Hand-over note: biscuit bakery, packing room

They pack single flat biscuits by hand and want a horizontal flow wrapper. We expect to sell 120 machines a year to bakeries like this one.

**Product.** The biscuit is 51 long, 48 wide and 12 mm high. Operators bring it in stacks. They need 90 packs a minute. Wider biscuits, up to 150 mm, must run after resetting and a few swapped parts. Products up to 35 mm high may follow; extra parts are acceptable then, a new sealing unit is not.

**Film.** Heat-sealing polypropylene, sealed at up to 170 °C, pre-printed with a mark every 89 mm. Reels are up to 400 wide, 350 mm across and 35 kg, on 76.2 mm cores. The printed face goes up and the seam underneath. Every pack carries a date, and each cut must fall within 2 mm of its mark. Empty packs must not reach the carton.

**Place.** The packing tables are 915 mm high, ±5. The bay takes 2,850 x 1,050 mm, and a cable tray leaves 1,850 mm of height with a full reel on. The hoist lifts 500 kg. The room is dry and full of crumbs; machines are wiped, never hosed. Film is threaded and reels are changed from the front, because the back stands near a wall.

**Supplies.** 400 V three-phase, at most 2.8 kW connected; air at 6 bar.

**Safety.** No finger may reach the knife; openings to ISO 13857.

**Price.** Our works cost has to stay under EUR 22,000, or they will buy a used machine.

---

## What the biscuit and the film fix

At 90 packs a minute and 89 mm each, film runs at 8.0 m/min. I design for 100 packs, 8.9 m/min. A 150 mm biscuit needs film of about 2 × (150 + 14) + 36 = 364 mm, so the 400 mm reel sets the roller length.

The load cases are a 35 kg reel on an overhung spindle, 100 N allowed for pulling film, and a biscuit caught between the jaws.

## Layout: one plate, film and reels reached from the front

| Choice | Taken | Alternative | Why it loses |
|---|---|---|---|
| Film | Reel above, seam below | Reel below, seam on top | Seam lands on the printed face |
| Structure | Units overhung from one 20 mm plate, reel and rollers from a column | Two side frames | Reels no longer slip on from the front |
| End seal | Rotary jaws | Jaws that travel with the film | Needs a second motion and its drive |
| Drives | Three servos | One motor and line shaft | Needs a differential to follow the print mark |
| Outlet belt | Driven by the film servo | Fourth 400 W servo | 2.91 kW connected, over the limit, and dearer |

The connected load is 750 + 2 × 400 W of servos, 2 × 250 + 2 × 150 W of heaters, and 160 W for controls and date coder: 2.51 kW.

Drives and electrics sit behind the plate and in the base, so no separate control cabinet takes floor space.

## Getting a 51 mm biscuit past the jaws

Each jaw has a radius of 60 mm. The lower one sweeps about 32 mm each side of its axis at the height of the transfer plates' lips, so these plates stop 36 mm away. That leaves a 72 mm opening, which a 51 mm biscuit cannot bridge. Two aluminium carriers on the lower shaft, radius 915 − 860 = 55 mm, bear the pack at deck height while the jaw is away.

The head rises 45 mm on two rails, to set the nip to half the product's height. A 35 mm product needs 12.5 mm of this. Pins in curved grooves draw the transfer plates back as the head rises.

## Jaws that slow down to seal

The jaws make one turn per pack. At film speed they turn at 24 rpm, but they must average 100. If they stay at film speed for 21 degrees, the other 339 take 0.45 s: 125 rpm on average, about 230 at the peak. The drive gives 300.

- **Pressure:** two springs of 52 N/mm, compressed 7 mm, give 730 N. Each shaft's flat middle, 26 x 44 mm, bends about 0.015 mm under that at mid-span.
- **Jam:** the upper jaw can lift 2 mm. A scrap that thick asks 730 N × 120 mm × sin 10.5° = 16 N m as the jaws meet it; the torque limiter, set to 15 N m, parts the drive there only by a thin margin. Its setting must be lowered to allow for its spread and the springs', and tried. Module 3 gears keep a contact ratio of 1.09 at full lift; module 2 would fall to 0.85 and lose continuous contact.
- **Heat:** a 3 mm PEEK sheet under each jaw passes 0.25 × 0.00915 / 0.003 = 0.76 W/K. The front bearings slide in their seats as the shafts grow.

## Pulling the film by its seam

Two pairs of 90 mm wheels under the deck grip the film's edges; one pair is heated. Each front wheel swings on an arm. Its spring gives 11.5 N/mm × 8 mm = 92 N at 100 mm from the pivot, so the wheel, at 66 mm, presses with 139 N. Two pairs gripping both faces pull 100 N at a friction of only 0.18.

The same servo drives the outlet belt at 1.07 times the film's speed, which spaces the packs. A sensor then looks for the biscuit, and an air jet blows empty packs out through a slot in the front.

## A reel on one end

The reel hangs 282 mm in front of the spindle's 25 mm seat: 350 N × 282 mm / 1,534 mm³ = 64 MPa, reversed at every turn. Smooth 7075 aluminium bears about 160 MPa of that, but the shoulder and the pressed-on bearing can use up the margin: before release, a fatigue sum must settle the fillet, or a larger seat. Cones from 70 to 82.4 mm centre the core.

The column carries reel and date coder so high that the taut film passes below a full reel. The reel's axis lies 196 mm beside and 84 mm above that of the coder's last roller, whose radius is 16 mm. At the roller frame's worst tilt the film leaves this roller at 28 degrees and passes 196 × sin 28° + 84 × cos 28° + 16 = 182 mm from the reel's axis, which clears a reel of 364 mm. With both 80 mm lower, it would clear 328 at best.

The brake cord has its spring on the tight side. Set so that it is compressed by 5 mm as the film runs, it gives 5 × 3.2 = 16 N. Drag then stays under 16 N × 32.5 mm = 0.52 N m, whatever the friction, and film tension stays under 14 N at an empty core.

## Feeding from a stack

Lugs stand every seventh link of a 12.7 mm chain, 88.9 mm apart. The film's electronic gearing makes up the difference to the 89 mm print. Each lug strips the lowest biscuit from an inclined magazine, under a gate that opens 15 mm. Guides and former open from about 50 to 200 mm.

## Pieces, materials and processes

At 120 machines a year, tooling pays only for the lug: 36 each makes 4,320.

| Pieces | Material | Process and what it asks |
|---|---|---|
| Base, cabinet | S235, painted | Laser, bend, weld; flat blanks |
| Main plate | S235 | Cut, then milled and drilled from both faces |
| Decks, covers, hood | 304 | Laser and bend; edges broken |
| Infeed sides | 6061 | Routed; about 20 kg lighter than steel |
| Jaws | P20, prehardened | Milled, serrations ground, PTFE-coated |
| Knife, anvil | O1 | Hardened and ground |
| Gears | 42CrMo4 | Hobbed, nitrided |
| Jaw, fin wheel and infeed shafts | C45 | Turned; bearing seats ground in one holding |
| Lugs | Acetal | Injection moulded; 1 degree of draft |
| Tunnels | Polycarbonate | Bent hot |

Servos, reducers, rails, bearings, chain, belts, heaters, slip rings, jack, date coder and controls are bought; only a small interface board for the sensors is our own.

## Order of assembly

1. Weld the base and cabinet; fit feet and castors.
2. Dress the main plate and bolt it on.
3. Build the jaw head on its rails, with the transfer plates between its cheeks; then its belt and servo.
4. Hang the infeed, lower in the fin sealer, fit decks and magazine, then the discharge.
5. Fit column, coder, spindle, former and rollers.
6. Fit electrics, then covers, guards and doors; thread the film.

## Check against the brief

| Target | Verdict |
|---|---|
| 90 packs/min | Speed met, at 100: the jaws peak at about 230 rpm of 300. The torque to speed them up, which must stay under the limiter's, is to be worked out; seal quality to be tested |
| Biscuits to 150 wide | To be tested with the swapped parts: a wider crown, other pack carriers, a shorter clamp sleeve on the reel. The room is there: lane to 200, jaws 208 long for a flattened tube of 164 |
| Products to 35 high | **Missed** as drawn: the tunnel slots pass 17. Head and former reach 35, but higher slots must lie about 850 mm from the knife, so longer tunnels are needed, and smaller pack carriers |
| Reel 400 wide, 35 kg, 76.2 core | Width and core met, with a clamp sleeve cut to 74 mm for this width; 35 kg awaits the spindle's fatigue sum; a lifter to bring the reel up to the spindle is still to be chosen |
| Reel 350 across | Met: the taut film below the reel clears 364 at any tilt of the roller frame |
| Sealing at 170 °C | Laid out for heaters at 190; to be tested |
| Cut within 2 mm of the mark | To be tested |
| Date; empty packs out | Provided; rejection to be tested on the 6 bar supply |
| Table height 915 ± 5 | Deck met: 915, on levelling feet. The outlet belt runs at 906; with the feet set 4.5 mm higher, both lie within the 5, by 0.5 |
| 2,850 x 1,050 x 1,850 | Met: 2,567 x 937 x 1,745 with a 350 reel. The rear doors need some 400 more to swing, so the machine must be rolled out on its castors to open them |
| Crumbs; wiped clean | A tray and a trough catch crumbs under fin wheels and chain; cleaning, and what the fan draws into the base, to be tested |
| 500 kg | Met by estimate: 420, or about 450 with a full reel; weigh the first machine. Sling it under the base: the two M8 lifting holes in the main plate suit that plate alone |
| 2.8 kW | Not shown: the ratings give 2.51, which leaves 0.29 for losses, so the servos must turn 84 % of their input into work. To be worked out from their data and measured; if they fall short, the drives' power must be capped |
| ISO 13857 | Met at the tunnel and reject slots: 17 mm high, 177 mm or more from the jaws' sweep, and 18.5 when the edge switch trips; slots up to 20 need 120. **Missed** along the infeed lane, which still lies open. The other openings and the stopping time to be tested |
| EUR 22,000 | Not costed; quotes must settle it before release. The heat shields, their lock, the lane covers and the chain's torque limiter, not yet drawn, and the reel lifter, not yet chosen, come on top. The shared film servo, painted base, sheet and bar stock, and a single moulding tool serve it |

Trade-offs, and what they leave open:

- The heaters stay on with the guard open, so that work restarts at once; jaws and fin wheels can then burn a hand. Before release, fixed heat shields must cover the fin wheels and the place where the jaws rest turned away from the film; a lock must keep guard and hood shut until the jaws stand there, brought by the handwheel after a jam.
- The magazine holds some 55 biscuits, under 40 seconds' work.
- The lugs run open between tail cover and former, where the chain can push with 12 N m / 42.6 mm = 280 N steadily, and three times that for a moment. An emergency stop is on the infeed, but this needs its own risk assessment. Before release, hinged covers must close the lane from the tail cover to the former, all but the magazine's mouth, with openings to ISO 13857, and stop the drives through the safety relay when lifted. The mouth stays open for the stacks, so a torque limiter in the chain's drive must slip before a lug can hurt a finger there. To be worked out are the covers' shape round magazine and former, their switches, for which the safety relay has one input free, and the limiter's torque.
- At full lift the jaw gears have little contact to spare. Tips 0.2 mm short would bring the ratio down to 0.99, so their tolerance and chamfer must be fixed to keep it above 1.
- The spindle lies 1,570 mm above the floor, too high for one person to lift a 35 kg reel on to it safely. Before release, a reel lifter that reaches the spindle from the front must be chosen and tried.

design.py (build123d, millimetres) builds the pieces and their assembly, and ends with product, the parts list, where each made piece names the folder of its shop programs. Its other words: bodies: what moves as one, the first standing still; joins: how the copies of a body hold; joints: a tree, each at 0 in the pose drawn; stops: copies that meet at the end of a range; loops: pins that close a linkage; couples: gears, screws, belts and cables; followers: pushed along until they touch; springs: their two ends; order: each copy with the way it comes from, and how far; show: about six seconds of the product at work; yearly: how many are made in a year; spec: the ratings, loads, sizes and flows of such a product; drives: what moves each axis; tools: tool points with their payload; harnesses: wires and cables with their ends, holds and runs, cut to length; tolerances: datums, sizes and fits that matter, by piece. Part 1 of 12:

FILE: design.py
"""Servo horizontal flow wrapper with top reel, for 400 mm film. The product runs from right to left."""

from functools import cache
from math import acos, asin, atan2, ceil, cos, degrees, dist, pi, radians, sin, sqrt, tan

from build123d import *


# ---- Sizes. x from the base's left end, y from the main plate's face, z from the floor.
DECK, DECK_T, LANE = 915, 3, -160
UNDER_DECK = DECK - DECK_T

# Base and cabinet
BASE_L, BASE_Y, BASE_Z, TOE_Z, SILL_Z, BASE_T = 900, 380, 90, 200, 405, 4
RUNNER_W, RUNNER_T = 60, 20
FOOT_XS = (BASE_T + RUNNER_W / 2, BASE_L - BASE_T - RUNNER_W / 2)
FOOT_Y, CASTOR_Y = 325, 230
FAN = (195, 315)  # y, z
TOP_Z, STEP_X, STEP_Z, SKIN, PLATE_T, LUG = 1150, 497, 935, 3, 20, 35
LUG_IN = SKIN + LUG / 2
PLATE_LUGS = [*((LUG_IN, z) for z in (462, 1072, 1126)), *((STEP_X - LUG_IN, z) for z in (953, 1090, 1126)),
              (BASE_L - LUG_IN, 462), *((x, STEP_Z - LUG_IN) for x in (668, 819))]
SILL_SCREWS = [(LUG_IN + k * (BASE_L - 2 * LUG_IN) / 4, 421) for k in range(5)]
DOOR_Z, DOOR_GAP, DOOR_AXIS_Y, LATCH_Z, KEEPER_Y, DOOR_SWITCH_Z = 440, 3, BASE_Y + 6, 720, BASE_Y - 18, 810
DOORS = {"left": (45, 470, 1110, 1), "right": (855, 520, 895, -1)}  # hinge edge, latch edge, top, hand
PANEL_Y, DIN_Z, DIN_X, DIN_L = 62.5, 250, 74, 670  # face of the electrics plate and its rail
DUCT_ZS, DUCT_W, DUCT_H, DUCT_L, DUCT_SLOT, DUCT_LID_L = (348, 152), 40, 60, 700, 20, 620
DRIVE_Z, LIMITER, VALVE_Z, CABLE_POST_L = 560, (420, 1100), 700, 68  # behind the main plate
RISER_D, RISERS = 32, {"left": (40, 95), "heating": (600, 96), "mains": (850, 80), "right": (850, 125)}  # ways of the looms through the base's top
BOARD, BOARD_HALF, BOARD_HOLES, BOARD_T = (786, 250), (40, 30), (36, 26), 1.6  # x and z of the interface board, its half sizes
SENSOR_NETS = ("JAW_HOME", "INFEED_HOME", "MARK", "PACK")
BOARD_SOCKETS = {"J1": (-26, -22), "J7": (0, -22), "J6": (26, -22), **{f"J{k + 2}": (16 * k - 24, 22) for k in range(len(SENSOR_NETS))}}
AIR_UNIT, INFEED_GLAND = (150, 567), (60, 904)  # y, z
MAINS_GLAND, CODER_GLAND, COLUMN_WAY = (876, 160), (473, 250), (818, 205)
HEAD_GLAND, TRIGGER_GLAND, STOP_WAY, CODER_WAY, COLUMN_SIDE_WAY = (380, 260), (420, 260), (970, 885), (523, 1598), (175, 1510)  # ways for leads
MAINS_GLAND_D, MAINS_CORD_D = 20, 11.2  # gland M20 x 1.5 for a cord H07RN-F 5G1.5
CODER_WAY_D, CODER_GROMMET_BORE = 16, 7.5
SIDE_WAY_D, SIDE_GROMMET_BORE, RISER_GROMMET_BORE = 16, 12, 25
COLUMN_HOLES, COLUMN_HOLE_D, SENSOR_GROMMET_BORE = [(803, 1182), (833, 1182)], 9, 6
EARTH_STUDS = {"Base back": (862, 215), "Cabinet back": (495, 470), "Left door": (110, 480), "Right door": (790, 480)}  # x, z
COLUMN_STUD, LOCK_WASHER_T, RING_T = (220, 1270), 0.7, 0.8  # y and z of the column's earth stud; washer and ring terminal
EDGE_SWITCH_WAY = (31, 760)
CABLE_POSTS = [(150, 463), (268, 564), (346, 479), (616, 521)]
GUARD_SWITCH, NOZZLE, PACK_SENSOR, NOZZLE_STEM = (71, 1008), (70, 940), (36, 940), 28
HOOD_SWITCH, AIM_DOWN, JET_SKEW = (132.5, 960), 10, 35  # sensor and jet look down on the lane, the jet also downstream

# Control panel
HMI_X, HMI_Y, HMI_Z, HMI_T = (73, 428), (150, 315), (1265, 1500), 2
POST, FLANGE_T = (248, 232), 10
SCREEN, METERS, SELECTOR = (256, 1381), [(121, 1450), (121, 1375)], (121, 1302)
BUTTON_X, BUTTON_Z, BUTTON_PITCH = 387, 1466, 54
CODER_BOX = (399, 62)  # middle of its face: x, y

# Jaw head
JAW_X, JAW_Z, JAW_R, JAW_L, LIFT, RELIEF = 234, 860, 60, 208, 45, 2  # radius, length and travels
UPPER_Z = JAW_Z + 2 * JAW_R
CHEEK_IN, CHEEK_T, HEAD_Z, WINDOW_Z, BRIDGE_Z, BRIDGE_T = 112, 20, 775, 950, 1056, 16
CHEEK_OUT = CHEEK_IN + CHEEK_T
YOKE_Z, SPRING_Z, SPRING_Y, GAP_ROD_Y = BRIDGE_Z - RELIEF - 10, 1012, 119, 70
END_FLOAT, FLOAT_FIT, GAP_RESERVE = 1, 0.02, 1  # room behind and round the front jaw bearings, and under the upper blocks
WINDOW_HALF, BLOCK_PLAY = 32, 0.1  # the cheeks' windows, and the room of the upper blocks across them
RING_POSTS = [(JAW_X + dx, UPPER_Z + 36) for dx in (-20, 20)]
RAIL_DX, CARRIAGE_ZS, ARM_Z = 52, (815, 1010), (796, 822)
CHEEK_HALF, JAW_TEETH, GEAR_FACE, GEAR_SPLIT = RAIL_DX + 20, 40, (16, 36), 23
JAW_MODULE = 2 * JAW_R / JAW_TEETH  # coarse enough to keep a contact ratio of 1.09 at full relief
JAW_COIL = (3, 7, 45)  # wire, active coils, free length
RAIL_Z = (CARRIAGE_ZS[0] - 30, CARRIAGE_ZS[1] + 30 + LIFT)
JAW_MOTOR_Z, JAW_PLATE_Y, JAW_BELT_Y, RING_Y, HOME_Y = JAW_Z - 150, 102, 79, 64, 94.5
JACK_Y, JACK_Z, JACK_TOP = 190, 476, 640
JAW_PLATE_HALF, LIFT_FOOT_T, GUSSET_T, GUSSET_ZS = 45, 15, 6, (JACK_TOP + 28, JACK_TOP + 128)

# Fin sealer and film drive
FIN_XS, FIN_R, FIN_TEETH, PINION_TEETH, MODULE = {"seal": 365, "pull": 477}, 45, 45, 24, 2
FIN_GEAR_FACE, PINION_FACE, BACKLASH = (14, 29), (13, 30), 0.12
FIN_DEPTH, FOLD_X = 20, 345
FIN_COIL = (2, 8, 40)  # wire, active coils, free length
PINION_X = sum(FIN_XS.values()) / 2
PINION_Y = LANE + FIN_R + sqrt((MODULE * (FIN_TEETH + PINION_TEETH) / 2) ** 2 - (PINION_X - FIN_XS["seal"]) ** 2)
BED_Z, BED_T, FIN_GEAR_Z, WHEEL_Z, BEVEL_Z = 840, 20, 762, 893, 722
CAM_DX, CAM_Z, CAM_THROW, ARM_PIVOT, FIN_SPRING_Y = 52, 822, 2, (66, 25), -280  # the pivot from its wheel's axis
DECK_POSTS = {"Front fin deck": [(345, -262), (496, -262)], "Rear fin deck": [(345, -50), (490, -50)], "Front former deck": [(545, -285)], "Rear former deck": [(545, -35)]}
FILM_MOTOR, COUNTER, TWIN = (440, 500), (150, 565), (50, 850)
TWIN_TAKEUP, LIFTING_EYES = 4, [(392, 1052), (477, 1052)]
BELT_YS, MOTOR_Y = (33, 69), 64  # the discharge drive belt and the riser belt
FILM_BELT_Y, WIDE_BELT = 38, 25  # film and riser belts bear the servo's peak torque
RISER_END = BELT_YS[1] + 15  # the far face of the riser belt's pulleys
JAW_PULLEY, FILM_PULLEY, DISCHARGE_PULLEY = 40, 30, 24  # teeth
MOTOR_POSTS = [(a, b) for a in (-52, 52) for b in (-28, 28)]

# Infeed
SIDE_Y, SIDE_T, SIDE_Z, INFEED_END, DECK_END = -310, 10, 812, 2202, 2210
INSIDE_Y = SIDE_Y + SIDE_T
MEMBER_XS, MEMBER_Z = (758, 909, 1095, 1397, 1690, 1973), 871
PITCH, LINKS, SPROCKET_TEETH, SPROCKET_T, LUG_LINKS = 12.7, 252, 21, 7.2, 7  # chain 08B
SPROCKET_R, CHAIN_Z, TAIL_X = PITCH / 2 / sin(pi / SPROCKET_TEETH), 858, 2100
LUG_PIN_D, LUG_BORE, CLIP_Y, CLIP_GROOVE, CLIP_T = 4.45, 4.5, -17.1, 3.2, 0.6  # the pins turn in the lugs; clips to DIN 6799
CHAIN_RUN = (LINKS - SPROCKET_TEETH) / 2
DRIVE_X = TAIL_X - CHAIN_RUN * PITCH
DECK_JOINTS, LUG_SLOT, GUIDE_X, GUIDE_H, HALF_LANE = (510, 836), 10, (655, 1915), 16, 26
TAIL_COVER_X, TAIL_COVER_W, TAIL_COVER_Z = (1925, 2207), 73, 983
STOP_BOX = (1842, 849)

# Magazine
BRIDGE_X, BRIDGE_Y, MAGAZINE_Z, STRAP_XS = (1366, 1650), (-330, 80), 943, (1463, 1605)
CHUTE_Y, CHUTE_KNEE, CHUTE_ANGLE, CHUTE_L = (-302, LANE + HALF_LANE), (BRIDGE_X[0], 1076), 58.5, 544  # its wall lies over the lane's rear edge

# Discharge, covers and guards
ROLLER_Z, HEAD_ROLLER_X, NOSE_X, BELT_W, BED_BAR_XS = 885, -323, 160, 190, (-253, -54)
ROLLER_R, NOSE_R, NOSE_HALF, BELT_T, NOSE_TAKEUP = 20, 8, 104, 1, 3
BED_TOP = ROLLER_Z + ROLLER_R
BELT_TOP, NOSE_Z = BED_TOP + BELT_T, BED_TOP - NOSE_R
TRANSFER_GAP, TRANSFER_TRAVEL = 36, 27  # from the jaws' axis to each transfer plate; grooves in the cheeks draw them back as the head rises
TRANSFER_W, TRANSFER_T, TRANSFER_PLAY, TRANSFER_LIP = 22, 6.5, 0.2, 911.5  # under its lip each is cut away at 45 degrees
INLET_TOP, OUTLET_TOP = UNDER_DECK - TRANSFER_PLAY, DECK - 2
SHOE_L, SHOE_Y, LEDGE_T = 12, (JAW_L / 2 + 1, CHEEK_IN - 0.5), 6  # the plates' ends, which slide on ledges between the jaws and the cheeks
TRANSFER_PIN_D, TRANSFER_PIN_L, TRANSFER_PIN_X = 4, 10, 5
GROOVE_W, GROOVE_DEPTH, GROOVE_R, GROOVE_ENDS, PIN_ANGLE = 4.2, 5, 80, (10, 51), 50  # an arc that keeps each plate 1 or more from the jaw's sweep at every height
LEDGE_YS = [LANE + side * (SHOE_Y[1] - LEDGE_T / 2) for side in (-1, 1)]
COVER_XS, COVER_T = (8, 322.5, 740), 1.5
COVER = [(SIDE_Y - 1, 908), (-370, 908), (-400, 869), (-400, 730), (-380, 711)]
HOOD_W = 87  # half
HOOD = [(-5, 1150), (-320, 1150), (-368, 1096), (-368, 910)]
HINGE_Y, HOOD_Z, HOOD_OPEN, GUARD_Z, GUARD_OPEN = -20, 1138, 70, 1024, 92
GUARD_XS, TUNNEL_W, TUNNEL_Z, TUNNEL_T = (46, 348), 99, 998, 5
TUNNEL_XS, TUNNEL_GAP = (-343, 471), 4  # the far ends; the gap to the hood
FINGER_SLOT, EDGE_SWITCH = 17, (70, INSIDE_Y + 8)  # under 20 (ISO 13857, at 120 or more from the knife) also when the guard is lifted until its edge switch opens

# Film path
COLUMN_X, COLUMN_Y, COLUMN_Z, COLUMN_T = (747, 890), (140, 262), (945, 1621), 4
REEL, REEL_D, FILM_W, FILM_T, SPINDLE_END, KNOB_Y = (815, 1570), 192, 160, 0.2, -458, -470  # so high that the taut film clears a full reel of 350
BRAKE_Y, BRAKE_R, BRAKE_Z, ISOLATOR = 102, 32.5, 1399, (195, 1188)
BRAKE_COIL = (1, 6, 19)  # wire, active coils, free length
BRAKE_ROD_THREADS = [(-36, -12), (16, 26)]  # from the middle of its post
BRACKET_Y = COLUMN_Y[0] - 10
CODER_BAR, CODER_ROLLERS = (498, 1518), [(575, 1528), (619, 1486)]
IDLER_R, IDLER_HALF, FRAME_HALF = 16, 203, 205
PIVOT, FRAME_ANGLE, FRAME_TILT = (863, 1190), 24.5, 7
WEB_BAR_S, STEERING_S, SENSOR_S = -219, -191, -74
ROLLER_STATIONS, STEERING_SLOT, SPIGOT_D, LINK_T = (134, 81, STEERING_S, -246), (-222, -115), 8, 3  # the slot ends before rollers or levers meet
MARK_Y, MARK_SLOT = FILM_W / 2 - 10, (30, 186)  # the print marks run along the film's rear edge
FRAME_FRONT, FRAME_REAR = LANE - FRAME_HALF - 10, LANE + FRAME_HALF + 10
WEB_BAR_THREADS = [(FRAME_FRONT - LINK_T, FRAME_FRONT - LINK_T - 16), (FRAME_REAR + LINK_T, FRAME_REAR + LINK_T + 12)]  # for the lever and the knob
BEAM_ZS = (1089, 1123)
FORMER, FORMER_RANGE = (541, 1000), (25 - HALF_LANE, 100 - HALF_LANE)
FORMER_SLOT, FORMER_SLOT_Z, FORMER_SHIFT = (387, 500), 1019, 12  # the bracket slides so far each way on its screws
FORMER_SCREW_PITCH = 58
LIP_XS, RECESS_Y = (-22, 11, 56), HALF_LANE + FORMER_RANGE[1] + 4  # from the former's axis, where its lips end, shut and begin; half the decks' recess for them
CORE_R, CONE_RISE, CONE_HALF, CONE_HUB = 38.1, 3.1, 12, 30  # for 76.2 mm (3 inch) cores
ITEM_L, ITEM_H = 51, 12  # the biscuit that the machine is set for

# Standard parts
CAP, BUTTON, SUNK, GRUB = "ISO4762", "ISO7380", "ISO10642", "ISO4026"
SCREW_NAMES = {CAP: "Cap screw", BUTTON: "Button screw", SUNK: "Countersunk screw", GRUB: "Set screw"}
THREAD_PITCH = {3: 0.5, 4: 0.7, 5: 0.8, 6: 1, 8: 1.25, 10: 1.5, 12: 1.75, 16: 2}
CLEARANCE = {3: 3.4, 4: 4.5, 5: 5.5, 6: 6.6, 8: 9, 10: 11}
CAP_HEAD, BUTTON_HEAD = {3: 5.5, 4: 7, 5: 8.5, 6: 10, 8: 13, 10: 16}, {3: 5.7, 4: 7.6, 5: 9.5, 6: 10.5, 8: 14}
BEARINGS = {686: (6, 13, 5, 8.2), 6801: (12, 21, 5, 14.9), 6001: (12, 28, 8, 17.1), 6002: (15, 32, 9, 20.4), 6005: (25, 47, 12, 32)}  # bore, outside, width, inner ring
RING_GRAMS = {6002: 15, 6005: 39}
SHAFT_FIT, HOUSING_FIT = 0.01, 0.01  # interference of a bearing on a turning shaft (k6) and in its housing (M7)
DOWEL_D, DOWEL_L, LEAD_IN = 6, 32, 0.5
EDGE_BREAK, FINGER_D = 0.2, 12  # cut edges that a finger reaches are brushed back so far
KEY_SIZES = {12: (4, 4, 2.5, 1.8), 14: (5, 5, 3, 2.3), 15: (5, 5, 3, 2.3), 20: (6, 6, 3.5, 2.8), 25: (8, 7, 4, 3.3)}  # DIN 6885

X, Y, Z = RIGHT, BACK, UP = (1, 0, 0), (0, 1, 0), (0, 0, 1)
LEFT, FRONT, DOWN = (-1, 0, 0), (0, -1, 0), (0, 0, -1)
ADD, CUT = Mode.ADD, Mode.SUBTRACT
BOTH, CENTRE = (-1, 1), (0, 0)


# ---- Features. A sketch across X is in (y, z), across Y in (x, z), across Z in (x, y).
def polar(r, angle, centre=CENTRE):
    return centre[0] + r * cos(radians(angle)), centre[1] + r * sin(radians(angle))


def heading(p, q):
    return degrees(atan2(q[1] - p[1], q[0] - p[0]))


def grid(du, dv, centre=CENTRE):
    return [(centre[0] + a * du, centre[1] + b * dv) for a in BOTH for b in BOTH]


def oblong(u0, u1, v0, v1, r=0):
    return [(u0, v0, r), (u1, v0, r), (u1, v1, r), (u0, v1, r)]


def outline(corners):
    """A closed sketch through corners (u, v) or (u, v, radius)."""
    stops = []
    for before, here, after in zip(corners[-1:] + corners[:-1], corners, corners[1:] + corners[:1]):
        p, r = Vector(here[:2]), here[2] if len(here) > 2 else 0
        a, b = (Vector(before[:2]) - p).normalized(), (Vector(after[:2]) - p).normalized()
        half = acos(a.dot(b)) / 2 if r else 0
        stops.append([p + a * (r / tan(half)), p + (a + b).normalized() * (r / sin(half) - r), p + b * (r / tan(half))] if r else [p])
    with BuildSketch(mode=Mode.PRIVATE) as sketch:
        with BuildLine():
            for here, after in zip(stops, stops[1:] + stops[:1]):
                if len(here) > 1:
                    ThreePointArc(*here)
                if (after[0] - here[-1]).length > 1e-6:
                    Line(here[-1], after[0])
        make_face()
    return sketch.sketch_local


def pad(sketch, axis, a, b, mode=ADD):
    """Extrudes a sketch along an axis from a to b."""
    plane = {X: Plane.YZ.offset(a), Y: Plane.XZ.offset(-a), Z: Plane.XY.offset(a)}[axis]
    add(extrude(plane * sketch, b - a, dir=axis, mode=Mode.PRIVATE), mode=mode)


def prism(axis, corners, a, b, mode=ADD):
    pad(outline(corners), axis, a, b, mode)


def block(x0, x1, y0, y1, z0, z1, mode=ADD):
    with Locations(((x0 + x1) / 2, (y0 + y1) / 2, (z0 + z1) / 2)):
        Box(abs(x1 - x0), abs(y1 - y0), abs(z1 - z0), mode=mode)


def rod(axis, d, centres, a, b, mode=ADD):
    with BuildSketch(mode=Mode.PRIVATE) as sketch:
        with Locations(*(centres if isinstance(centres, list) else [centres])):
            Circle(d / 2)
    pad(sketch.sketch_local, axis, a, b, mode)


def bore(axis, d, centres, a, b):
    rod(axis, d, centres, a, b, CUT)


def slot(axis, width, p, q, a, b, mode=CUT):
    with BuildSketch(mode=Mode.PRIVATE) as sketch:
        with Locations(((p[0] + q[0]) / 2, (p[1] + q[1]) / 2)):
            SlotCenterToCenter(dist(p, q), width, rotation=heading(p, q))
    pad(sketch.sketch_local, axis, a, b, mode)


def hexagon(flats, a, b, mode=ADD):
    prism(Z, [polar(flats / sqrt(3), 60 * k) for k in range(6)], a, b, mode)


def sector(r, start, end, a, b, mode=ADD):
    with BuildSketch(mode=Mode.PRIVATE) as sketch:
        with BuildLine():
            CenterArc(CENTRE, r, start, end - start)
            Polyline(polar(r, end), CENTRE, polar(r, start))
        make_face()
    pad(sketch.sketch_local, Z, a, b, mode)


def folded(axis, path, t, a, b):
    """Bent sheet: one face follows the path, the metal lies to its left. Inside radius t, or a corner's third number."""
    ways = [heading(p, q) for p, q in zip(path, path[1:])]
    near, far = [path[0]], [polar(t, ways[0] + 90, path[0])]
    for corner, before, after in zip(path[1:-1], ways, ways[1:]):
        turn, r = (after - before + 180) % 360 - 180, corner[2] if len(corner) > 2 else t
        near.append((*corner[:2], r + t * (turn > 0)))
        far.append((*polar(t / cos(radians(turn / 2)), before + 90 + turn / 2, corner), r + t * (turn < 0)))
    prism(axis, [*near, path[-1], polar(t, ways[-1] + 90, path[-1]), *far[::-1]], a, b)


def break_edges(part, size, but=(), vents=False):
    """Breaks the outline and the windows of a sheet on both its faces, and its vents if asked; size 0 leaves them as cut."""
    if not size:
        return
    sides, left, narrow = {}, set(but), set()
    for face in part.faces():
        for wire in face.inner_wires():
            if len(wire.edges()) == 1:
                left.update(wire.edges())
            elif 4 * Face(wire).area / wire.length < FINGER_D:
                narrow.update(wire.edges())
        for edge in face.edges():
            sides.setdefault(edge, []).append(face.normal_at(edge @ 0.5))
    ridges = [edge for edge, ways in sides.items() if ways[0].cross(ways[-1]).dot(edge % 0.5) > 0.99 and edge not in left]
    chamfer([edge for edge in ridges if (vents if edge in narrow else edge.length > FINGER_D)], size)


def softened(path, r):
    """The path with its inner corners rounded: the outline of an end plate for a bent sheet."""
    return [path[0], *((*p, r) for p in path[1:-1]), path[-1]]


def turned(corners, mode=ADD):
    """Revolves a closed profile (r, z) about Z."""
    add(revolve(Plane.XZ * outline(corners), Axis.Z, mode=Mode.PRIVATE), mode=mode)


def stepped(start, *steps, edge=0.5, shoulder=0):
    """A shaft along Z from start; each step is (diameter, where it ends). Both ends are chamfered, and the shoulders if asked."""
    corners, (first, _), (last, end) = [], steps[0], steps[-1]
    for (d, z), (after, _) in zip(steps, steps[1:]):
        c = shoulder * (abs(after - d) > 2 * shoulder)
        corners += dict.fromkeys([(d / 2, z), (after / 2 - c, z), (after / 2, z + c)] if after > d else [(d / 2, z - c), (d / 2 - c, z), (after / 2, z)])
    turned([(0, start), (first / 2 - edge, start), (first / 2, start + edge), *corners, (last / 2, end - edge), (last / 2 - edge, end), (0, end)])


def journals(start, *steps, edge=0.5):
    stepped(start, *steps, edge=edge, shoulder=LEAD_IN)


def fit_bore(axis, d, centre, mouth, floor):
    """A bore that something fits into, with a lead-in at its mouth."""
    (u, v), way = centre, Vector(axis) * (1 if floor > mouth else -1)
    plane = Plane({X: (mouth, u, v), Y: (u, mouth, v), Z: (u, v, mouth)}[axis], z_dir=way)
    wall = [(0, 0), (d / 2 + LEAD_IN, 0), (d / 2, LEAD_IN), (d / 2, abs(floor - mouth)), (0, abs(floor - mouth))]
    add(plane * revolve(Plane.XZ * outline(wall), Axis.Z, mode=Mode.PRIVATE), mode=CUT)


def pan(x0, x1, z0, z1, face, rim, t):
    """A sheet across Y whose four edges are folded from face to rim; the corners stay open."""
    sense, corner = 1 if face > rim else -1, 2 * t + 0.5
    folded(Z, [(x1, rim), (x1, face), (x0, face), (x0, rim)][::sense], t, z0 + corner, z1 - corner)
    folded(X, [(rim, z0), (face, z0), (face, z1), (rim, z1)][::sense], t, x0 + corner, x1 - corner)


def bent_rod(d, points, r):
    with BuildLine(mode=Mode.PRIVATE) as path:
        FilletPolyline(*points, radius=r)
    with BuildSketch(Plane(points[0], z_dir=Vector(points[1]) - Vector(points[0])), mode=Mode.PRIVATE) as section:
        Circle(d / 2)
    add(sweep(section.sketch, path.wire(), mode=Mode.PRIVATE))


def tangent(first, second):
    """Ends of the straight run between two wheels (u, v, r); r is negative where the run turns clockwise."""
    way = heading(first, second) - degrees(asin((second[2] - first[2]) / dist(first[:2], second[:2])))
    return polar(first[2], way - 90, first), polar(second[2], way - 90, second)


def wrapped(wheels):
    """The closed sketch that a band round the wheels encloses."""
    runs = [tangent(a, b) for a, b in zip(wheels, wheels[1:] + wheels[:1])]
    with BuildSketch(mode=Mode.PRIVATE) as sketch:
        with BuildLine():
            for (p, q), (after, _) in zip(runs, runs[1:] + runs[:1]):
                Line(p, q)
                if dist(q, after) > 1e-6:
                    TangentArc(q, after, tangent=Vector(q) - Vector(p))
        make_face()
    return sketch.sketch_local


def band(wheels, t, a, b):
    """An endless belt across Y on wheels (x, z, r), listed anticlockwise."""
    pad(wrapped([(x, z, r + t) for x, z, r in wheels]), Y, a, b)
    pad(wrapped(wheels), Y, a, b, CUT)


def toothed(count, tooth, a, b):
    """A wheel about Z. tooth lists one pitch as arcs of three (r, angle) points; straight lands join them."""
    arcs = [[polar(r, angle + 360 * k / count) for r, angle in arc] for k in range(count) for arc in tooth]
    with BuildSketch(mode=Mode.PRIVATE) as sketch:
        edges = [Edge.make_three_point_arc(*arc) for arc in arcs]
        edges += [Edge.make_line(p[2], q[0]) for p, q in zip(arcs, arcs[1:] + arcs[:1]) if dist(p[2], q[0]) > 1e-6]
        make_face(edges)
    pad(sketch.sketch_local, Z, a, b)


def spur_teeth(count, a, b, phase=0, module=MODULE):
    """Involute teeth of 20 degrees; one tooth points along the angle phase."""
    pitch = module * count / 2
    base, root, tip = pitch * cos(radians(20)), pitch - 1.25 * module, pitch + module
    involute = lambda r: tan(acos(base / r)) - acos(base / r)
    half = lambda r: degrees((pi * module - BACKLASH) / 4 / pitch + involute(pitch) - involute(max(r, base)))
    flank = (max(base, root), pitch, tip)
    tooth = [[(r, phase - half(r)) for r in flank], [(r, phase + half(r)) for r in flank[::-1]],
             [(root, phase + angle) for angle in (half(root), 180 / count, 360 / count - half(root))]]
    toothed(count, tooth, a, b)


def meshed(spin, teeth, mate_teeth, way):
    """The angle at which a gear stands to mesh with one turned by spin, from which it lies in the direction way."""
    return way + 180 + 180 / mate_teeth - (spin - way) * teeth / mate_teeth


def pulley_r(count):
    return (5 * count / pi - 1.14) / 2  # HTD 5M


def pulley_track(count, middle, width=15):
    """Grooves and both flanges for a 5M belt."""
    r, half = pulley_r(count), (width + 1) / 2
    toothed(count, [[(r, -degrees(1.7 / r)), (r - 2.1, 0), (r, degrees(1.7 / r))]], middle - half, middle + half)
    for side in BOTH:
        rod(Z, round(2 * r + 7), CENTRE, middle + side * half, middle + side * (half + 2))


def star(d, a, b):
    """The five-lobed grip of a knob."""
    toothed(5, [[(0.44 * d, -16), (0.5 * d, 0), (0.44 * d, 16)], [(0.44 * d, 16), (0.39 * d, 36), (0.44 * d, 56)]], a, b)


# ---- Parts list: what each piece is, where its copies stand, what carries them and what fastens them.
PIECES, PLACES, BODY, JOINS, SCREWS, KEYS, DOWELS, MOUNTS = {}, {}, {}, [], [], [], [], []


def made(material, finish):
    return {"material": material, "finish": finish}


def bought(name, finish, grams, **more):
    return {"bought": name, "finish": finish, "grams": grams, **more}


GREY, DARK_GREY = made("mild steel S235", "#8f949b paint"), made("mild steel S235", "#6c6e70 paint")
WHITE_STEEL, PLATED = made("mild steel S235", "#e2e0dc paint"), made("mild steel S235", "zinc steel")
STAINLESS, STEEL = made("stainless steel 304", "stainless steel"), made("steel C45", "blackened steel")
ALUMINIUM, WHITE_ALUMINIUM = made("aluminium 6061-T6", "aluminium"), made("aluminium 6061-T6", "#e4e0d9 paint")
GEAR_STEEL = made("alloy steel 42CrMo4", "blackened steel")  # nitrided
JAW_STEEL = made("tool steel P20", "#2a2b2e paint")  # hardened as sold; PTFE-coated, so that hot film does not stick
TOOL_STEEL, CLEAR = made("tool steel O1", "steel"), made("PC", "clear")


def facing(point, way, spin=0):
    """A place whose Z points along way."""
    across = Y if abs(Vector(way).X) > 1e-6 and abs(Vector(way).Y) < 1e-6 else X if abs(Vector(way).X) < 1e-6 else Z
    return Plane(point, x_dir=across, z_dir=way).location * Rot(0, 0, spin)


def at_y(spot, y):
    return spot[0], y, spot[1]


def piece(name, what, places, body="frame"):
    """Lists copies of a piece, on one body or each on its own, and gives their names."""
    PIECES.setdefault(name, dict(what) if "bought" in what else {"folder": name.lower().replace(" ", "_"), **what})
    places, names = places if isinstance(places, list) else [places], []
    for k, place in enumerate(places):
        PLACES.setdefault(name, []).append(place)
        names.append(f"{name}-{len(PLACES[name])}")
        BODY[names[-1]] = body if isinstance(body, str) else body[k]
    return names


def every(name):
    return [name] if name in BODY else [f"{name}-{k + 1}" for k in range(len(PLACES[name]))]


def kind(copy):
    return copy.rpartition("-")[0]


def place_of(copy):
    return PLACES[kind(copy)][int(copy.rpartition("-")[2]) - 1]


def nearest(name, point):
    return min(every(name), key=lambda copy: (place_of(copy).position - Vector(point)).length)


def layout(name):
    """Lets a piece be dimensioned in the machine's coordinates while it is built about its own origin."""
    return Locations(PLACES[name][0].inverse())


def join(how, name, *others):
    """Joins each copy of a piece to the nearest copy of each of the others."""
    JOINS.extend([copy, nearest(other, place_of(copy).position), how] for copy in every(name) for other in others)


def thread(name, male, d, start, end, pitch=None, **more):
    """Lists a thread between two points of the machine."""
    copy = nearest(name, start)
    ends = [[round(v, 3) + 0 for v in (place_of(copy).inverse() * Pos(p)).position] for p in (start, end)]
    entry = {"male": male, "d": d, "pitch": pitch or THREAD_PITCH[d], "from": ends[0], "to": ends[1], **more}
    if entry not in PIECES[kind(copy)].setdefault("threads", []):
        PIECES[kind(copy)]["threads"].append(entry)


def screwed(male, female, d, start, end, pitch=None, **more):
    thread(male, True, d, start, end, pitch, **more)
    thread(female, False, d, start, end, pitch, **more)


def screws(standard, d, length, heads, way, through, into, sunk=0, grip=0, then=()):
    """Screws whose heads face way. sunk: depth of the counterbore; grip: what lies before a bought unit's thread; then: their way out of a housing."""
    for head in heads:
        place, tapped = facing(head, way), nearest(into, head)
        copy, = piece(f"{SCREW_NAMES[standard]} M{d}x{length}", {"bought": f"{standard} M{d}x{length}", "finish": "stainless steel"}, place, BODY[tapped])
        SCREWS.append({"copy": copy, "standard": standard, "d": d, "length": length, "way": tuple(way), "sunk": sunk, "then": tuple(then),
                       "through": [nearest(name, head) for name in through.split(", ")], "into": tapped})
        if "grams" in PIECES[kind(tapped)]:
            thread(tapped, False, d, (place * Pos(0, 0, -grip)).position, (place * Pos(0, 0, -length - 2 * THREAD_PITCH[d] * (standard != GRUB))).position)


def set_screw(d, length, centre, way, r, shaft, hub, then=()):
    """A set screw in a hub, whose tip bears on the shaft r from centre."""
    screws(GRUB, d, length, [Vector(centre) + Vector(way) * (r + length)], way, shaft, hub, then=then)


def keyed(shaft, hub, d, middle, length, screw_at=None, then=()):
    """A parallel key, tight in its shaft (P9), on the hub's X side, and a set screw a quarter turn from it; middle and screw_at lie along the hub's Z."""
    hub = every(hub)[0]
    place = place_of(hub) * Pos(0, 0, middle)
    shaft, (w, h, *_) = nearest(shaft, place.position), KEY_SIZES[d]
    copy, = piece(f"Key {w}x{h}x{length}", bought(f"parallel key DIN 6885 A {w}x{h}x{length}", "steel", round(w * h * length * 0.0075)),
                  place * Pos(d / 2 - KEY_SIZES[d][2], 0, 0), BODY[hub])
    JOINS.append([copy, shaft, "press"])
    KEYS.append({"copy": copy, "shaft": shaft, "hub": hub, "d": d, "length": length, "place": place})
    if screw_at is not None:
        set_screw(5, 6, (place_of(hub) * Pos(0, 0, screw_at)).position, -Plane(place).y_dir, d / 2, shaft, hub, then)


def bearing(number, place, shaft, housing, hot=False, floats=False):
    """A sealed ball bearing, pressed on its shaft and, unless it floats there, into its housing; gives the names of its two rings."""
    rings = []
    for ring, seat in (("inner", nearest(shaft, place.position)), ("outer", nearest(housing, place.position))):
        what = bought(f"high-temperature ball bearing {number}-2Z C4, PFPE grease, 250 C", "steel", RING_GRAMS[number]) if hot else {"bought": f"BEARING {number}"}
        rings += piece(f"{'Hot bearing' if hot else 'Bearing'} {number} {ring}", what, place, BODY[seat])
        if ring == "inner" or not floats:
            JOINS.append([rings[-1], seat, "press"])
    return ", ".join(rings)


def bearing_bores(number, between, a, b):
    """Bores a roller or wheel along Z for a bearing in each end."""
    _, outside, width, _ = BEARINGS[number]
    bore(Z, between, CENTRE, a, b)
    for mouth, floor in ((a, a + width), (b, b - width)):
        fit_bore(Z, outside - HOUSING_FIT, CENTRE, mouth, floor)


def dowels(ends, way, through, into):
    """Dowels driven in flush from the side way, into holes reamed through both pieces at once; gives their names."""
    names = piece("Dowel", {"bought": f"ISO2338 {DOWEL_D}x{DOWEL_L}"}, [facing(end, -Vector(way)) for end in ends], BODY[f"{into}-1"])
    DOWELS.extend({"copy": copy, "in": (through, into)} for copy in names)
    JOINS.extend([copy, f"{through}-1", "press"] for copy in names)
    return ", ".join(names)


def seats(part, name):
    """Drills, sinks and taps a piece for its screws, reams it for its dowels, and cuts its keyways."""
    holes = {}
    for screw in SCREWS:
        d, length, pitch = screw["d"], screw["length"], THREAD_PITCH[screw["d"]]
        for copy in (c for c in (*screw["through"], screw["into"]) if kind(c) == name):
            place, deep = place_of(copy).inverse() * place_of(screw["copy"]), length + 4 * pitch
            if screw["standard"] == GRUB:
                wall = [(d / 2, 16), (d / 2, -length - 2)] if copy == screw["into"] else []
            elif copy == screw["into"] and part.part.is_inside((place * Pos(0, 0, -deep - 0.4 * d)).position):
                wall = [(d / 2, 0), (d / 2, 2 * pitch - deep), ((d - pitch) / 2, 2 * pitch - deep), ((d - pitch) / 2, -deep)]
            elif copy == screw["into"]:
                wall = [(d / 2, 0), (d / 2, -deep - 0.4 * d)]
            elif screw["standard"] == SUNK:
                wall = [(1.12 * d, 0.5), (1.12 * d, 0), (0.6 * d, -0.52 * d), (0.6 * d, -length)]
            else:
                well = [(CAP_HEAD[d] / 2 + 0.5, screw["sunk"] + 0.5), (CAP_HEAD[d] / 2 + 0.5, 0)] if screw["sunk"] else []
                wall = [*well, (CLEARANCE[d] / 2, 0), (CLEARANCE[d] / 2, -length)]
            if wall:
                holes.setdefault(tuple(wall), {})[tuple(round(v, 2) + 0 for v in place.position)] = place
    for wall, places in holes.items():
        with Locations(*places.values()):
            turned([(0, wall[0][1]), *wall, (0, wall[-1][1])], CUT)
    for dowel in (dowel for dowel in DOWELS if name in dowel["in"]):
        with Locations(PLACES[name][0].inverse() * place_of(dowel["copy"])):
            bore(Z, DOWEL_D, CENTRE, 0, DOWEL_L + 2)
    for key in KEYS:
        (w, _, in_shaft, in_hub), r, reach = KEY_SIZES[key["d"]], key["d"] / 2, (key["length"] - KEY_SIZES[key["d"]][0]) / 2
        with Locations(PLACES[name][0].inverse() * key["place"]):
            if key["shaft"] == f"{name}-1":
                slot(X, w, (0, -reach), (0, reach), r - in_shaft, r + 1)
            if key["hub"] == f"{name}-1":
                block(0, r + in_hub, -w / 2, w / 2, -60, 60, CUT)


@cache
def make_screw(standard, d, length):
    r, tip = d / 2, min(0.12 * d, 0.6)
    if standard == CAP:
        head = [(r, 0), (CAP_HEAD[d] / 2, 0), (CAP_HEAD[d] / 2, 0.9 * d), (CAP_HEAD[d] / 2 - 0.1 * d, d)]
    elif standard == BUTTON:
        head = [(r, 0), (BUTTON_HEAD[d] / 2, 0), (BUTTON_HEAD[d] / 2, 0.22 * d, 0.25 * d), (0.38 * d, 0.55 * d)]
    else:
        head = [(r, -0.62 * d), (1.12 * d, 0)] if standard == SUNK else [(r, 0)]
    top = head[-1][1]
    with BuildPart() as part:
        turned([(0, -length), (r - tip, -length), (r, tip - length), *head, (0, top)])
        hexagon({CAP: 0.8, GRUB: 0.5}.get(standard, 0.62) * d, top - (0.55 if standard == CAP else 0.35) * d, top, CUT)
    return part.part


def make_key(w, h, length):
    with BuildPart() as part:
        slot(X, w, (0, (w - length) / 2), (0, (length - w) / 2), 0, h, ADD)
    return part.part


def make_dowel():
    with BuildPart() as part:
        stepped(0, (DOWEL_D, DOWEL_L), edge=0.6)
    return part.part


def make_bearing(number, ring):
    inside, outside, width, race = BEARINGS[number]
    with BuildPart() as part:
        rod(Z, race if ring == "inner" else outside, CENTRE, 0, width)
        bore(Z, inside if ring == "inner" else race + 0.1, CENTRE, 0, width)
    return part.part


# ---- Base: a weldment on four levelling feet
BASE_SIDE = [(BASE_Y, SILL_Z), (0, SILL_Z), (-BASE_Y, TOE_Z), (-BASE_Y, BASE_Z)]


def make_base_skin(edge=EDGE_BREAK):
    with BuildPart() as part:
        with layout("Base skin"):
            folded(X, BASE_SIDE, BASE_T, BASE_T, BASE_L - BASE_T)
            prism(Z, oblong(560, 800, 250, 330, 20), SILL_Z - BASE_T, SILL_Z, CUT)  # way for cooling air
            bore(Z, RISER_D, list(RISERS.values()), SILL_Z - BASE_T, SILL_Z)
        break_edges(part, edge)
        seats(part, "Base skin")
    return part.part


piece("Base skin", GREY, Pos(BASE_L / 2, 0, SILL_Z))


def make_base_side(edge=EDGE_BREAK):
    with BuildPart() as part:
        with layout("Base side"):
            prism(X, [*softened(BASE_SIDE, 2 * BASE_T), (BASE_Y, BASE_Z)], 0, BASE_T)
            bore(X, 114, FAN, 0, BASE_T)
        break_edges(part, edge)
        seats(part, "Base side")
    return part.part


piece("Base side", GREY, [Pos(x, 0, BASE_Z) for x in (0, BASE_L - BASE_T)])


def bay_outline(margin):
    """The opening of the electrics bay, grown by a margin."""
    return oblong(65 - margin, BASE_L - 65 + margin, 125 - margin, 375 + margin, 6)


def make_base_back(edge=EDGE_BREAK):
    # Frames the opening of the electrics bay
    with BuildPart() as part:
        with layout("Base back"):
            block(BASE_T, BASE_L - BASE_T, BASE_Y - BASE_T, BASE_Y, BASE_Z, SILL_Z - BASE_T)
            prism(Y, bay_outline(0), BASE_Y - BASE_T, BASE_Y, CUT)
            bore(Y, MAINS_GLAND_D + 0.5, MAINS_GLAND, BASE_Y - BASE_T, BASE_Y)
            bore(Y, 6, EARTH_STUDS["Base back"], BASE_Y - BASE_T, BASE_Y)
        break_edges(part, edge)
        seats(part, "Base back")
    return part.part


piece("Base back", GREY, Pos(BASE_L / 2, BASE_Y, BASE_Z))


def make_base_runner():
    # Flat bar, tapped for the feet and castors
    with BuildPart() as part:
        block(-RUNNER_W / 2, RUNNER_W / 2, BASE_T - BASE_Y, BASE_Y - BASE_T, 0, RUNNER_T)
        bore(Z, 16, [(0, side * FOOT_Y) for side in BOTH], 0, RUNNER_T)
        seats(part, "Base runner")
    return part.part


piece("Base runner", GREY, [Pos(x, 0, BASE_Z) for x in FOOT_XS])


def make_base_floor():
    with BuildPart() as part:
        with layout("Base floor"):
            block(BASE_T + RUNNER_W, BASE_L - BASE_T - RUNNER_W, BASE_T - BASE_Y, BASE_Y - BASE_T, BASE_Z, BASE_Z + BASE_T)
    return part.part


piece("Base floor", GREY, Pos(BASE_L / 2, 0, BASE_Z))


def make_base_upright():
    # Props the main plate's seat and carries the electrics plate
    with BuildPart() as part:
        block(-20, 20, -10, 0, 0, SILL_Z - BASE_Z - 2 * BASE_T)
        seats(part, "Base upright")
    return part.part


piece("Base upright", GREY, [Pos(x, PANEL_Y - 2.5, BASE_Z + BASE_T) for x in (85, BASE_L - 85)])
join("weld", "Base runner", "Base floor", "Base side")
join("weld", "Base upright", "Base floor")
join("weld", "Base side", "Base back", "Base skin")
join("weld", "Base back", "Base skin")
FEET = [(x, side * FOOT_Y) for x in FOOT_XS for side in BOTH]


def make_levelling_foot():
    with BuildPart() as part:
        turned([(0, 0), (34, 0), (34, 9, 4), (13, 19), (13, 24), (8, 24), (8, 124), (7, 125), (0, 125)])
        hexagon(24, 24, 34)
    return part.part


piece("Levelling foot", bought("levelling foot M16 x 100, stainless pad 68", "chrome", 380), [Pos(*spot, 0) for spot in FEET])


def make_foot_nut():
    with BuildPart() as part:
        hexagon(24, 0, 14.8)
        bore(Z, 16, CENTRE, 0, 14.8)
    return part.part


piece("Foot nut", {"bought": "ISO4032 M16"}, [Pos(*spot, BASE_Z - 14.8) for spot in FEET])
thread("Levelling foot", True, 16, (*FEET[0], 34), (*FEET[0], 125))
for spot in FEET:
    thread("Base runner", False, 16, (*spot, BASE_Z), (*spot, BASE_Z + RUNNER_T))
CASTOR, CASTORS = "swivel castor 63, plate 56 x 56", [(x, side * CASTOR_Y) for x in FOOT_XS for side in BOTH]


def make_castor_fork():
    with BuildPart() as part:
        prism(Z, oblong(-28, 28, -28, 28, 6), -3, 0)
        rod(Z, 48, CENTRE, -16, -3)
        for side in BOTH:
            prism(X, [(16, -16), (-16, -16), (-38, -62, 8), (-12, -62, 8)], side * 11, side * 14)
        rod(X, 10, (-22, -53), -14.5, 14.5)
        seats(part, "Castor fork")
    return part.part


piece("Castor fork", bought(CASTOR, "zinc steel", 300), [Pos(*spot, BASE_Z) * Rot(0, 0, swivel) for spot, swivel in zip(CASTORS, (180, 0, 90, 0))])


def make_castor_wheel():
    with BuildPart() as part:
        rod(X, 63, (-22, -53), -10.9, 10.9)
        fillet(part.edges().filter_by(GeomType.CIRCLE), 4)
        bore(X, 10.1, (-22, -53), -14, 14)
    return part.part


piece("Castor wheel", bought(CASTOR, "black plastic", 90), PLACES["Castor fork"])
screws(CAP, 6, 16, [(*p, BASE_Z - 3) for spot in CASTORS for p in grid(21, 21, spot)], DOWN, "Castor fork", "Base runner")


def make_base_cover(edge=EDGE_BREAK):
    with BuildPart() as part:
        with layout("Base cover"):
            prism(Y, bay_outline(22), BASE_Y + 2, BASE_Y + 4)
        break_edges(part, edge)
        seats(part, "Base cover")
    return part.part


piece("Base cover", GREY, Pos(BASE_L / 2, BASE_Y, 250))


def make_base_gasket():
    # Closed-cell foam 3 thick, squeezed to 2
    with BuildPart() as part:
        with layout("Base gasket"):
            prism(Y, bay_outline(21), BASE_Y, BASE_Y + 3)
            prism(Y, bay_outline(1), BASE_Y, BASE_Y + 3, CUT)
        seats(part, "Base gasket")
    return part.part


piece("Base gasket", made("foam", "black rubber"), PLACES["Base cover"])
join("glue", "Base gasket", "Base back")
screws(BUTTON, 5, 10, [(x, BASE_Y + 4, z) for x in (100, BASE_L / 2, BASE_L - 100) for z in (114, 386)], BACK, "Base cover, Base gasket", "Base back")


def make_fan():
    # Cools the electrics bay
    with BuildPart() as part:
        prism(Z, oblong(-60, 60, -60, 60, 6), 0, 38)
        bore(Z, 114, CENTRE, 0, 38)
        rod(Z, 46, CENTRE, 3, 38)
        with PolarLocations(40, 7), Locations(Pos(0, 0, 20) * Rot(40, 0, 0)):
            Box(38, 28, 1.5)
        seats(part, "Fan")
    return part.part


piece("Fan", bought("axial fan 120 x 38 with terminal block, 24 V 6 W", "black plastic", 260), facing((BASE_T, *FAN), RIGHT))


def make_fan_grille():
    # At both ends of the base
    with BuildPart() as part:
        prism(Z, oblong(-67, 67, -67, 67, 8), 0, 6)
        for row in range(-4, 5):
            slot(Z, 6, (-40, 11 * row), (40, 11 * row), 0, 6)
        seats(part, "Fan grille")
    return part.part


piece("Fan grille", bought("louvred fan grille 135 with filter mat", "black plastic", 90), [facing((0, *FAN), LEFT), facing((BASE_L, *FAN), RIGHT)])


def make_grille_nut():
    with BuildPart() as part:
        hexagon(7, 0, 3.2)
        bore(Z, 4, CENTRE, 0, 3.2)
        seats(part, "Grille nut")
    return part.part


piece("Grille nut", {"bought": "ISO4032 M4"}, [facing((BASE_L - BASE_T, *p), LEFT) for p in grid(52.5, 52.5, FAN)])
screws(SUNK, 4, 20, [(-6, *p) for p in grid(52.5, 52.5, FAN)], LEFT, "Fan grille, Base side", "Fan", grip=10)
screws(SUNK, 4, 20, [(BASE_L + 6, *p) for p in grid(52.5, 52.5, FAN)], RIGHT, "Fan grille, Base side", "Grille nut")


# ---- Cabinet, welded on the base, and the main plate
def cabinet_outline(inset):
    """The stepped front of the cabinet, inset from its outside."""
    return [(inset, SILL_Z), (BASE_L - inset, SILL_Z), (BASE_L - inset, STEP_Z - inset, SKIN), (STEP_X - inset, STEP_Z - inset),
            (STEP_X - inset, TOP_Z - inset, SKIN), (inset, TOP_Z - inset, SKIN)]


def make_cabinet_tower(edge=EDGE_BREAK):
    with BuildPart() as part:
        with layout("Cabinet tower"):
            folded(Y, [(STEP_X, STEP_Z), (STEP_X, TOP_Z), (0, TOP_Z), (0, SILL_Z)], SKIN, 0, BASE_Y)
            for row in range(7):
                for y in (195, 265):
                    slot(X, 5, (y, 1055 + 11 * row), (y + 55, 1055 + 11 * row), 0, SKIN)  # end vent
            prism(X, oblong(BELT_YS[0] - 12, BELT_YS[0] + 12, 824, 886, 3), 0, SKIN, CUT)  # way for the discharge drive belt
            bore(X, 14, (JACK_Y, JACK_Z), 0, SKIN)
            bore(Z, 44, POST, TOP_Z - SKIN, TOP_Z)
            bore(Z, 16.5, [CODER_GLAND, HEAD_GLAND, TRIGGER_GLAND], TOP_Z - SKIN, TOP_Z)
        break_edges(part, edge, vents=True)
        seats(part, "Cabinet tower")
    return part.part


piece("Cabinet tower", GREY, Pos(0, 0, TOP_Z))


def make_cabinet_step(edge=EDGE_BREAK):
    with BuildPart() as part:
        with layout("Cabinet step"):
            folded(Y, [(BASE_L, SILL_Z), (BASE_L, STEP_Z), (STEP_X - SKIN, STEP_Z)], SKIN, 0, BASE_Y)
            bore(Z, 60, COLUMN_WAY, STEP_Z - SKIN, STEP_Z)
            bore(X, 16.5, INFEED_GLAND, BASE_L - SKIN, BASE_L)
            bore(X, 14, AIR_UNIT, BASE_L - SKIN, BASE_L)
        break_edges(part, edge)
        seats(part, "Cabinet step")
    return part.part


piece("Cabinet step", GREY, Pos(BASE_L, 0, STEP_Z))


def make_cabinet_back(edge=EDGE_BREAK):
    # Frame of the two doors
    with BuildPart() as part:
        with layout("Cabinet back"):
            prism(Y, cabinet_outline(SKIN), BASE_Y - SKIN, BASE_Y)
            for hinge, latch, top, _ in DOORS.values():
                prism(Y, oblong(hinge, latch, DOOR_Z, top, 2), BASE_Y - SKIN, BASE_Y, CUT)
            bore(Y, 6, EARTH_STUDS["Cabinet back"], BASE_Y - SKIN, BASE_Y)
        break_edges(part, edge)
        seats(part, "Cabinet back")
    return part.part


piece("Cabinet back", GREY, Pos(0, BASE_Y, SILL_Z))


def make_sill():
    with BuildPart() as part:
        with layout("Sill"):
            block(SKIN + 5, BASE_L - SKIN - 5, PLATE_T, PLATE_T + 25, SILL_Z, SILL_Z + 30)
        seats(part, "Sill")
    return part.part


piece("Sill", GREY, Pos(BASE_L / 2, PLATE_T, SILL_Z))


def make_cabinet_lug():
    with BuildPart() as part:
        block(-LUG / 2, LUG / 2, 0, 25, -LUG / 2, LUG / 2)
        seats(part, "Cabinet lug")
    return part.part


piece("Cabinet lug", GREY, [Pos(at_y(spot, PLATE_T)) for spot in PLATE_LUGS])


def make_column_pad():
    # Stiffens the cabinet under the column
    with BuildPart() as part:
        with layout("Column pad"):
            block(COLUMN_X[0] - 7, COLUMN_X[1], 100, 365, STEP_Z - SKIN - 8, STEP_Z - SKIN)
            bore(Z, 60, COLUMN_WAY, STEP_Z - SKIN - 8, STEP_Z)
        seats(part, "Column pad")
    return part.part


piece("Column pad", GREY, Pos(*COLUMN_WAY, STEP_Z - SKIN))
join("weld", "Cabinet tower", "Base side", "Cabinet step", "Cabinet back")
join("weld", "Cabinet step", "Base side", "Cabinet back", "Column pad")
join("weld", "Sill", "Base skin")
for copy, spot in zip(every("Cabinet lug"), PLATE_LUGS):
    join("weld", copy, "Cabinet tower" if spot[0] < STEP_X else "Cabinet step")


TWIN_ENDS, TWIN_SLOTS = [polar(side * TWIN_TAKEUP, 50, TWIN) for side in BOTH], ((12, 7), (7, PLATE_T))

def make_main_plate(edge=EDGE_BREAK):
    with BuildPart() as part:
        with layout("Main plate"):
            prism(Y, cabinet_outline(SKIN + 1), 0, PLATE_T)
            prism(Y, oblong(JAW_X - 30, JAW_X + 30, ARM_Z[0] - 6, RING_POSTS[0][1] + LIFT + 15, 12), 0, PLATE_T, CUT)  # slot for the jaw shafts
            bore(Y, 40, COUNTER, 0, PLATE_T)
            bore(Y, 20, (PINION_X, BEVEL_Z), 0, PLATE_T)
            bore(Y, 46, (DRIVE_X, CHAIN_Z), 0, PLATE_T)
            bore(Y, 12, [GUARD_SWITCH, HOOD_SWITCH, NOZZLE, PACK_SENSOR, EDGE_SWITCH_WAY, (PINION_X, 880)], 0, PLATE_T)  # ways for leads and the air hose
            for width, depth in TWIN_SLOTS:
                slot(Y, width, *TWIN_ENDS, 0, depth)  # take-up of the two belts to the discharge
            bore(Y, 8, LIFTING_EYES, 0, 12)  # M8 for swivel lifting rings, on both sides of the centre of mass
            bore(Y, 6.75, LIFTING_EYES, 0, 15)
        break_edges(part, edge)
        seats(part, "Main plate")
        if edge:
            chamfer([rim for rim in part.faces().sort_by(Axis.Y)[0].edges().filter_by(GeomType.CIRCLE) if rim.is_closed and 2 * rim.radius > FINGER_D], edge)
    return part.part


piece("Main plate", WHITE_STEEL, Pos(0, 0, SILL_Z))
for spot in LIFTING_EYES:
    thread("Main plate", False, 8, at_y(spot, 0), at_y(spot, 12))
screws(CAP, 8, 25, [at_y(spot, 9) for spot in PLATE_LUGS], FRONT, "Main plate", "Cabinet lug", sunk=9)
screws(CAP, 8, 25, [at_y(spot, 9) for spot in SILL_SCREWS], FRONT, "Main plate", "Sill", sunk=9)


def make_cable_post():
    # Holds a loom clear of the belts, by a tie through its eye
    with BuildPart() as part:
        stepped(0, (14, CABLE_POST_L))
        bore(X, 6, (0, CABLE_POST_L - 5), -7, 7)
        seats(part, "Cable post")
    return part.part


piece("Cable post", ALUMINIUM, [facing(at_y(spot, PLATE_T), BACK, 90 * (spot[0] < STEP_X)) for spot in CABLE_POSTS])
screws(CAP, 6, 25, [at_y(spot, 7) for spot in CABLE_POSTS], FRONT, "Main plate", "Cable post", sunk=7)


def make_cable_gland():
    with BuildPart() as part:
        turned([(4, -8), (8, -8), (8, 0), (7.6, 0), (7.6, 5.5), (10.6, 5.5), (10.6, 19.5), (7.6, 25), (4, 25)])
        hexagon(19, 0, 3.5)
        bore(Z, 8, CENTRE, 0, 3.5)
    return part.part


piece("Cable gland", {"bought": "GLAND M16", "finish": "black plastic"},
      [facing((BASE_L, *INFEED_GLAND), RIGHT), *(facing((*spot, TOP_Z), UP) for spot in (CODER_GLAND, HEAD_GLAND, TRIGGER_GLAND))])


def make_gland_nut():
    with BuildPart() as part:
        hexagon(20, -4, 0)
        bore(Z, 16, CENTRE, -4, 0)
    return part.part


piece("Gland nut", bought("gland lock nut M16 x 1.5", "black plastic", 1), [place * Pos(0, 0, -SKIN) for place in PLACES["Cable gland"]])
thread("Gland nut", False, 16, *((PLACES["Gland nut"][0] * Pos(0, 0, z)).position for z in (0, -4)), 1.5)


def make_mains_gland():
    with BuildPart() as part:
        stepped(-10, (MAINS_GLAND_D, 0), (19, 7))
        hexagon(24, 0, 4)
        turned([(0, 7), (13, 7), (13, 22), (9.5, 28), (0, 28)])
        bore(Z, MAINS_CORD_D + 0.1, CENTRE, -10, 28)
    return part.part


piece("Mains gland", bought("cable gland M20 x 1.5 with strain relief, for cords 7 to 13", "black plastic", 11), facing(at_y(MAINS_GLAND, BASE_Y), BACK))


def make_mains_gland_nut():
    with BuildPart() as part:
        hexagon(26, -5, 0)
        bore(Z, MAINS_GLAND_D, CENTRE, -5, 0)
    return part.part


piece("Mains gland nut", bought("gland lock nut M20 x 1.5", "black plastic", 2), facing(at_y(MAINS_GLAND, BASE_Y - BASE_T), BACK))
screwed("Mains gland", "Mains gland nut", MAINS_GLAND_D, *(at_y(MAINS_GLAND, BASE_Y - BASE_T - y) for y in (0, 5)), 1.5)


# ---- Rear doors
def door_edges(side, gap):
    hinge, latch, top, hand = DOORS[side]
    return *sorted((hinge + hand * gap, latch - hand * gap)), DOOR_Z + gap, top - gap


def door_leaf(side):
    pan(*door_edges(side, DOOR_GAP), BASE_Y, BASE_Y - 15, 2)
    bore(Y, 22.5, LATCHES[side], BASE_Y - 2, BASE_Y)
    bore(Y, 6, EARTH_STUDS[f"{side.title()} door"], BASE_Y - 2, BASE_Y)


def door_seal(side):
    """A strip of foam round the door's rim, which the frame's edge squeezes from 5 to 3."""
    prism(Y, oblong(*door_edges(side, DOOR_GAP - 5), 5), BASE_Y - 10.5, BASE_Y - 0.5)
    prism(Y, oblong(*door_edges(side, DOOR_GAP)), BASE_Y - 10.5, BASE_Y - 0.5, CUT)


DOOR_AXES = {side: hinge + hand * DOOR_GAP / 2 for side, (hinge, _, _, hand) in DOORS.items()}
LATCHES = {side: (latch - hand * 30, LATCH_Z) for side, (_, latch, _, hand) in DOORS.items()}
HINGES = [(side, Pos(DOOR_AXES[side], DOOR_AXIS_Y, z) * Rot(0, 90 - 90 * hand, 0)) for side, (_, _, top, hand) in DOORS.items() for z in (DOOR_Z + 80, top - 80)]
LATCH_PLACES = [facing(at_y(LATCHES[side], BASE_Y), BACK, 90 - 90 * DOORS[side][3]) for side in DOORS]
HINGE, LATCH = "surface hinge 50 x 50, 180 degrees", "quarter-turn latch with square key drive, M22"
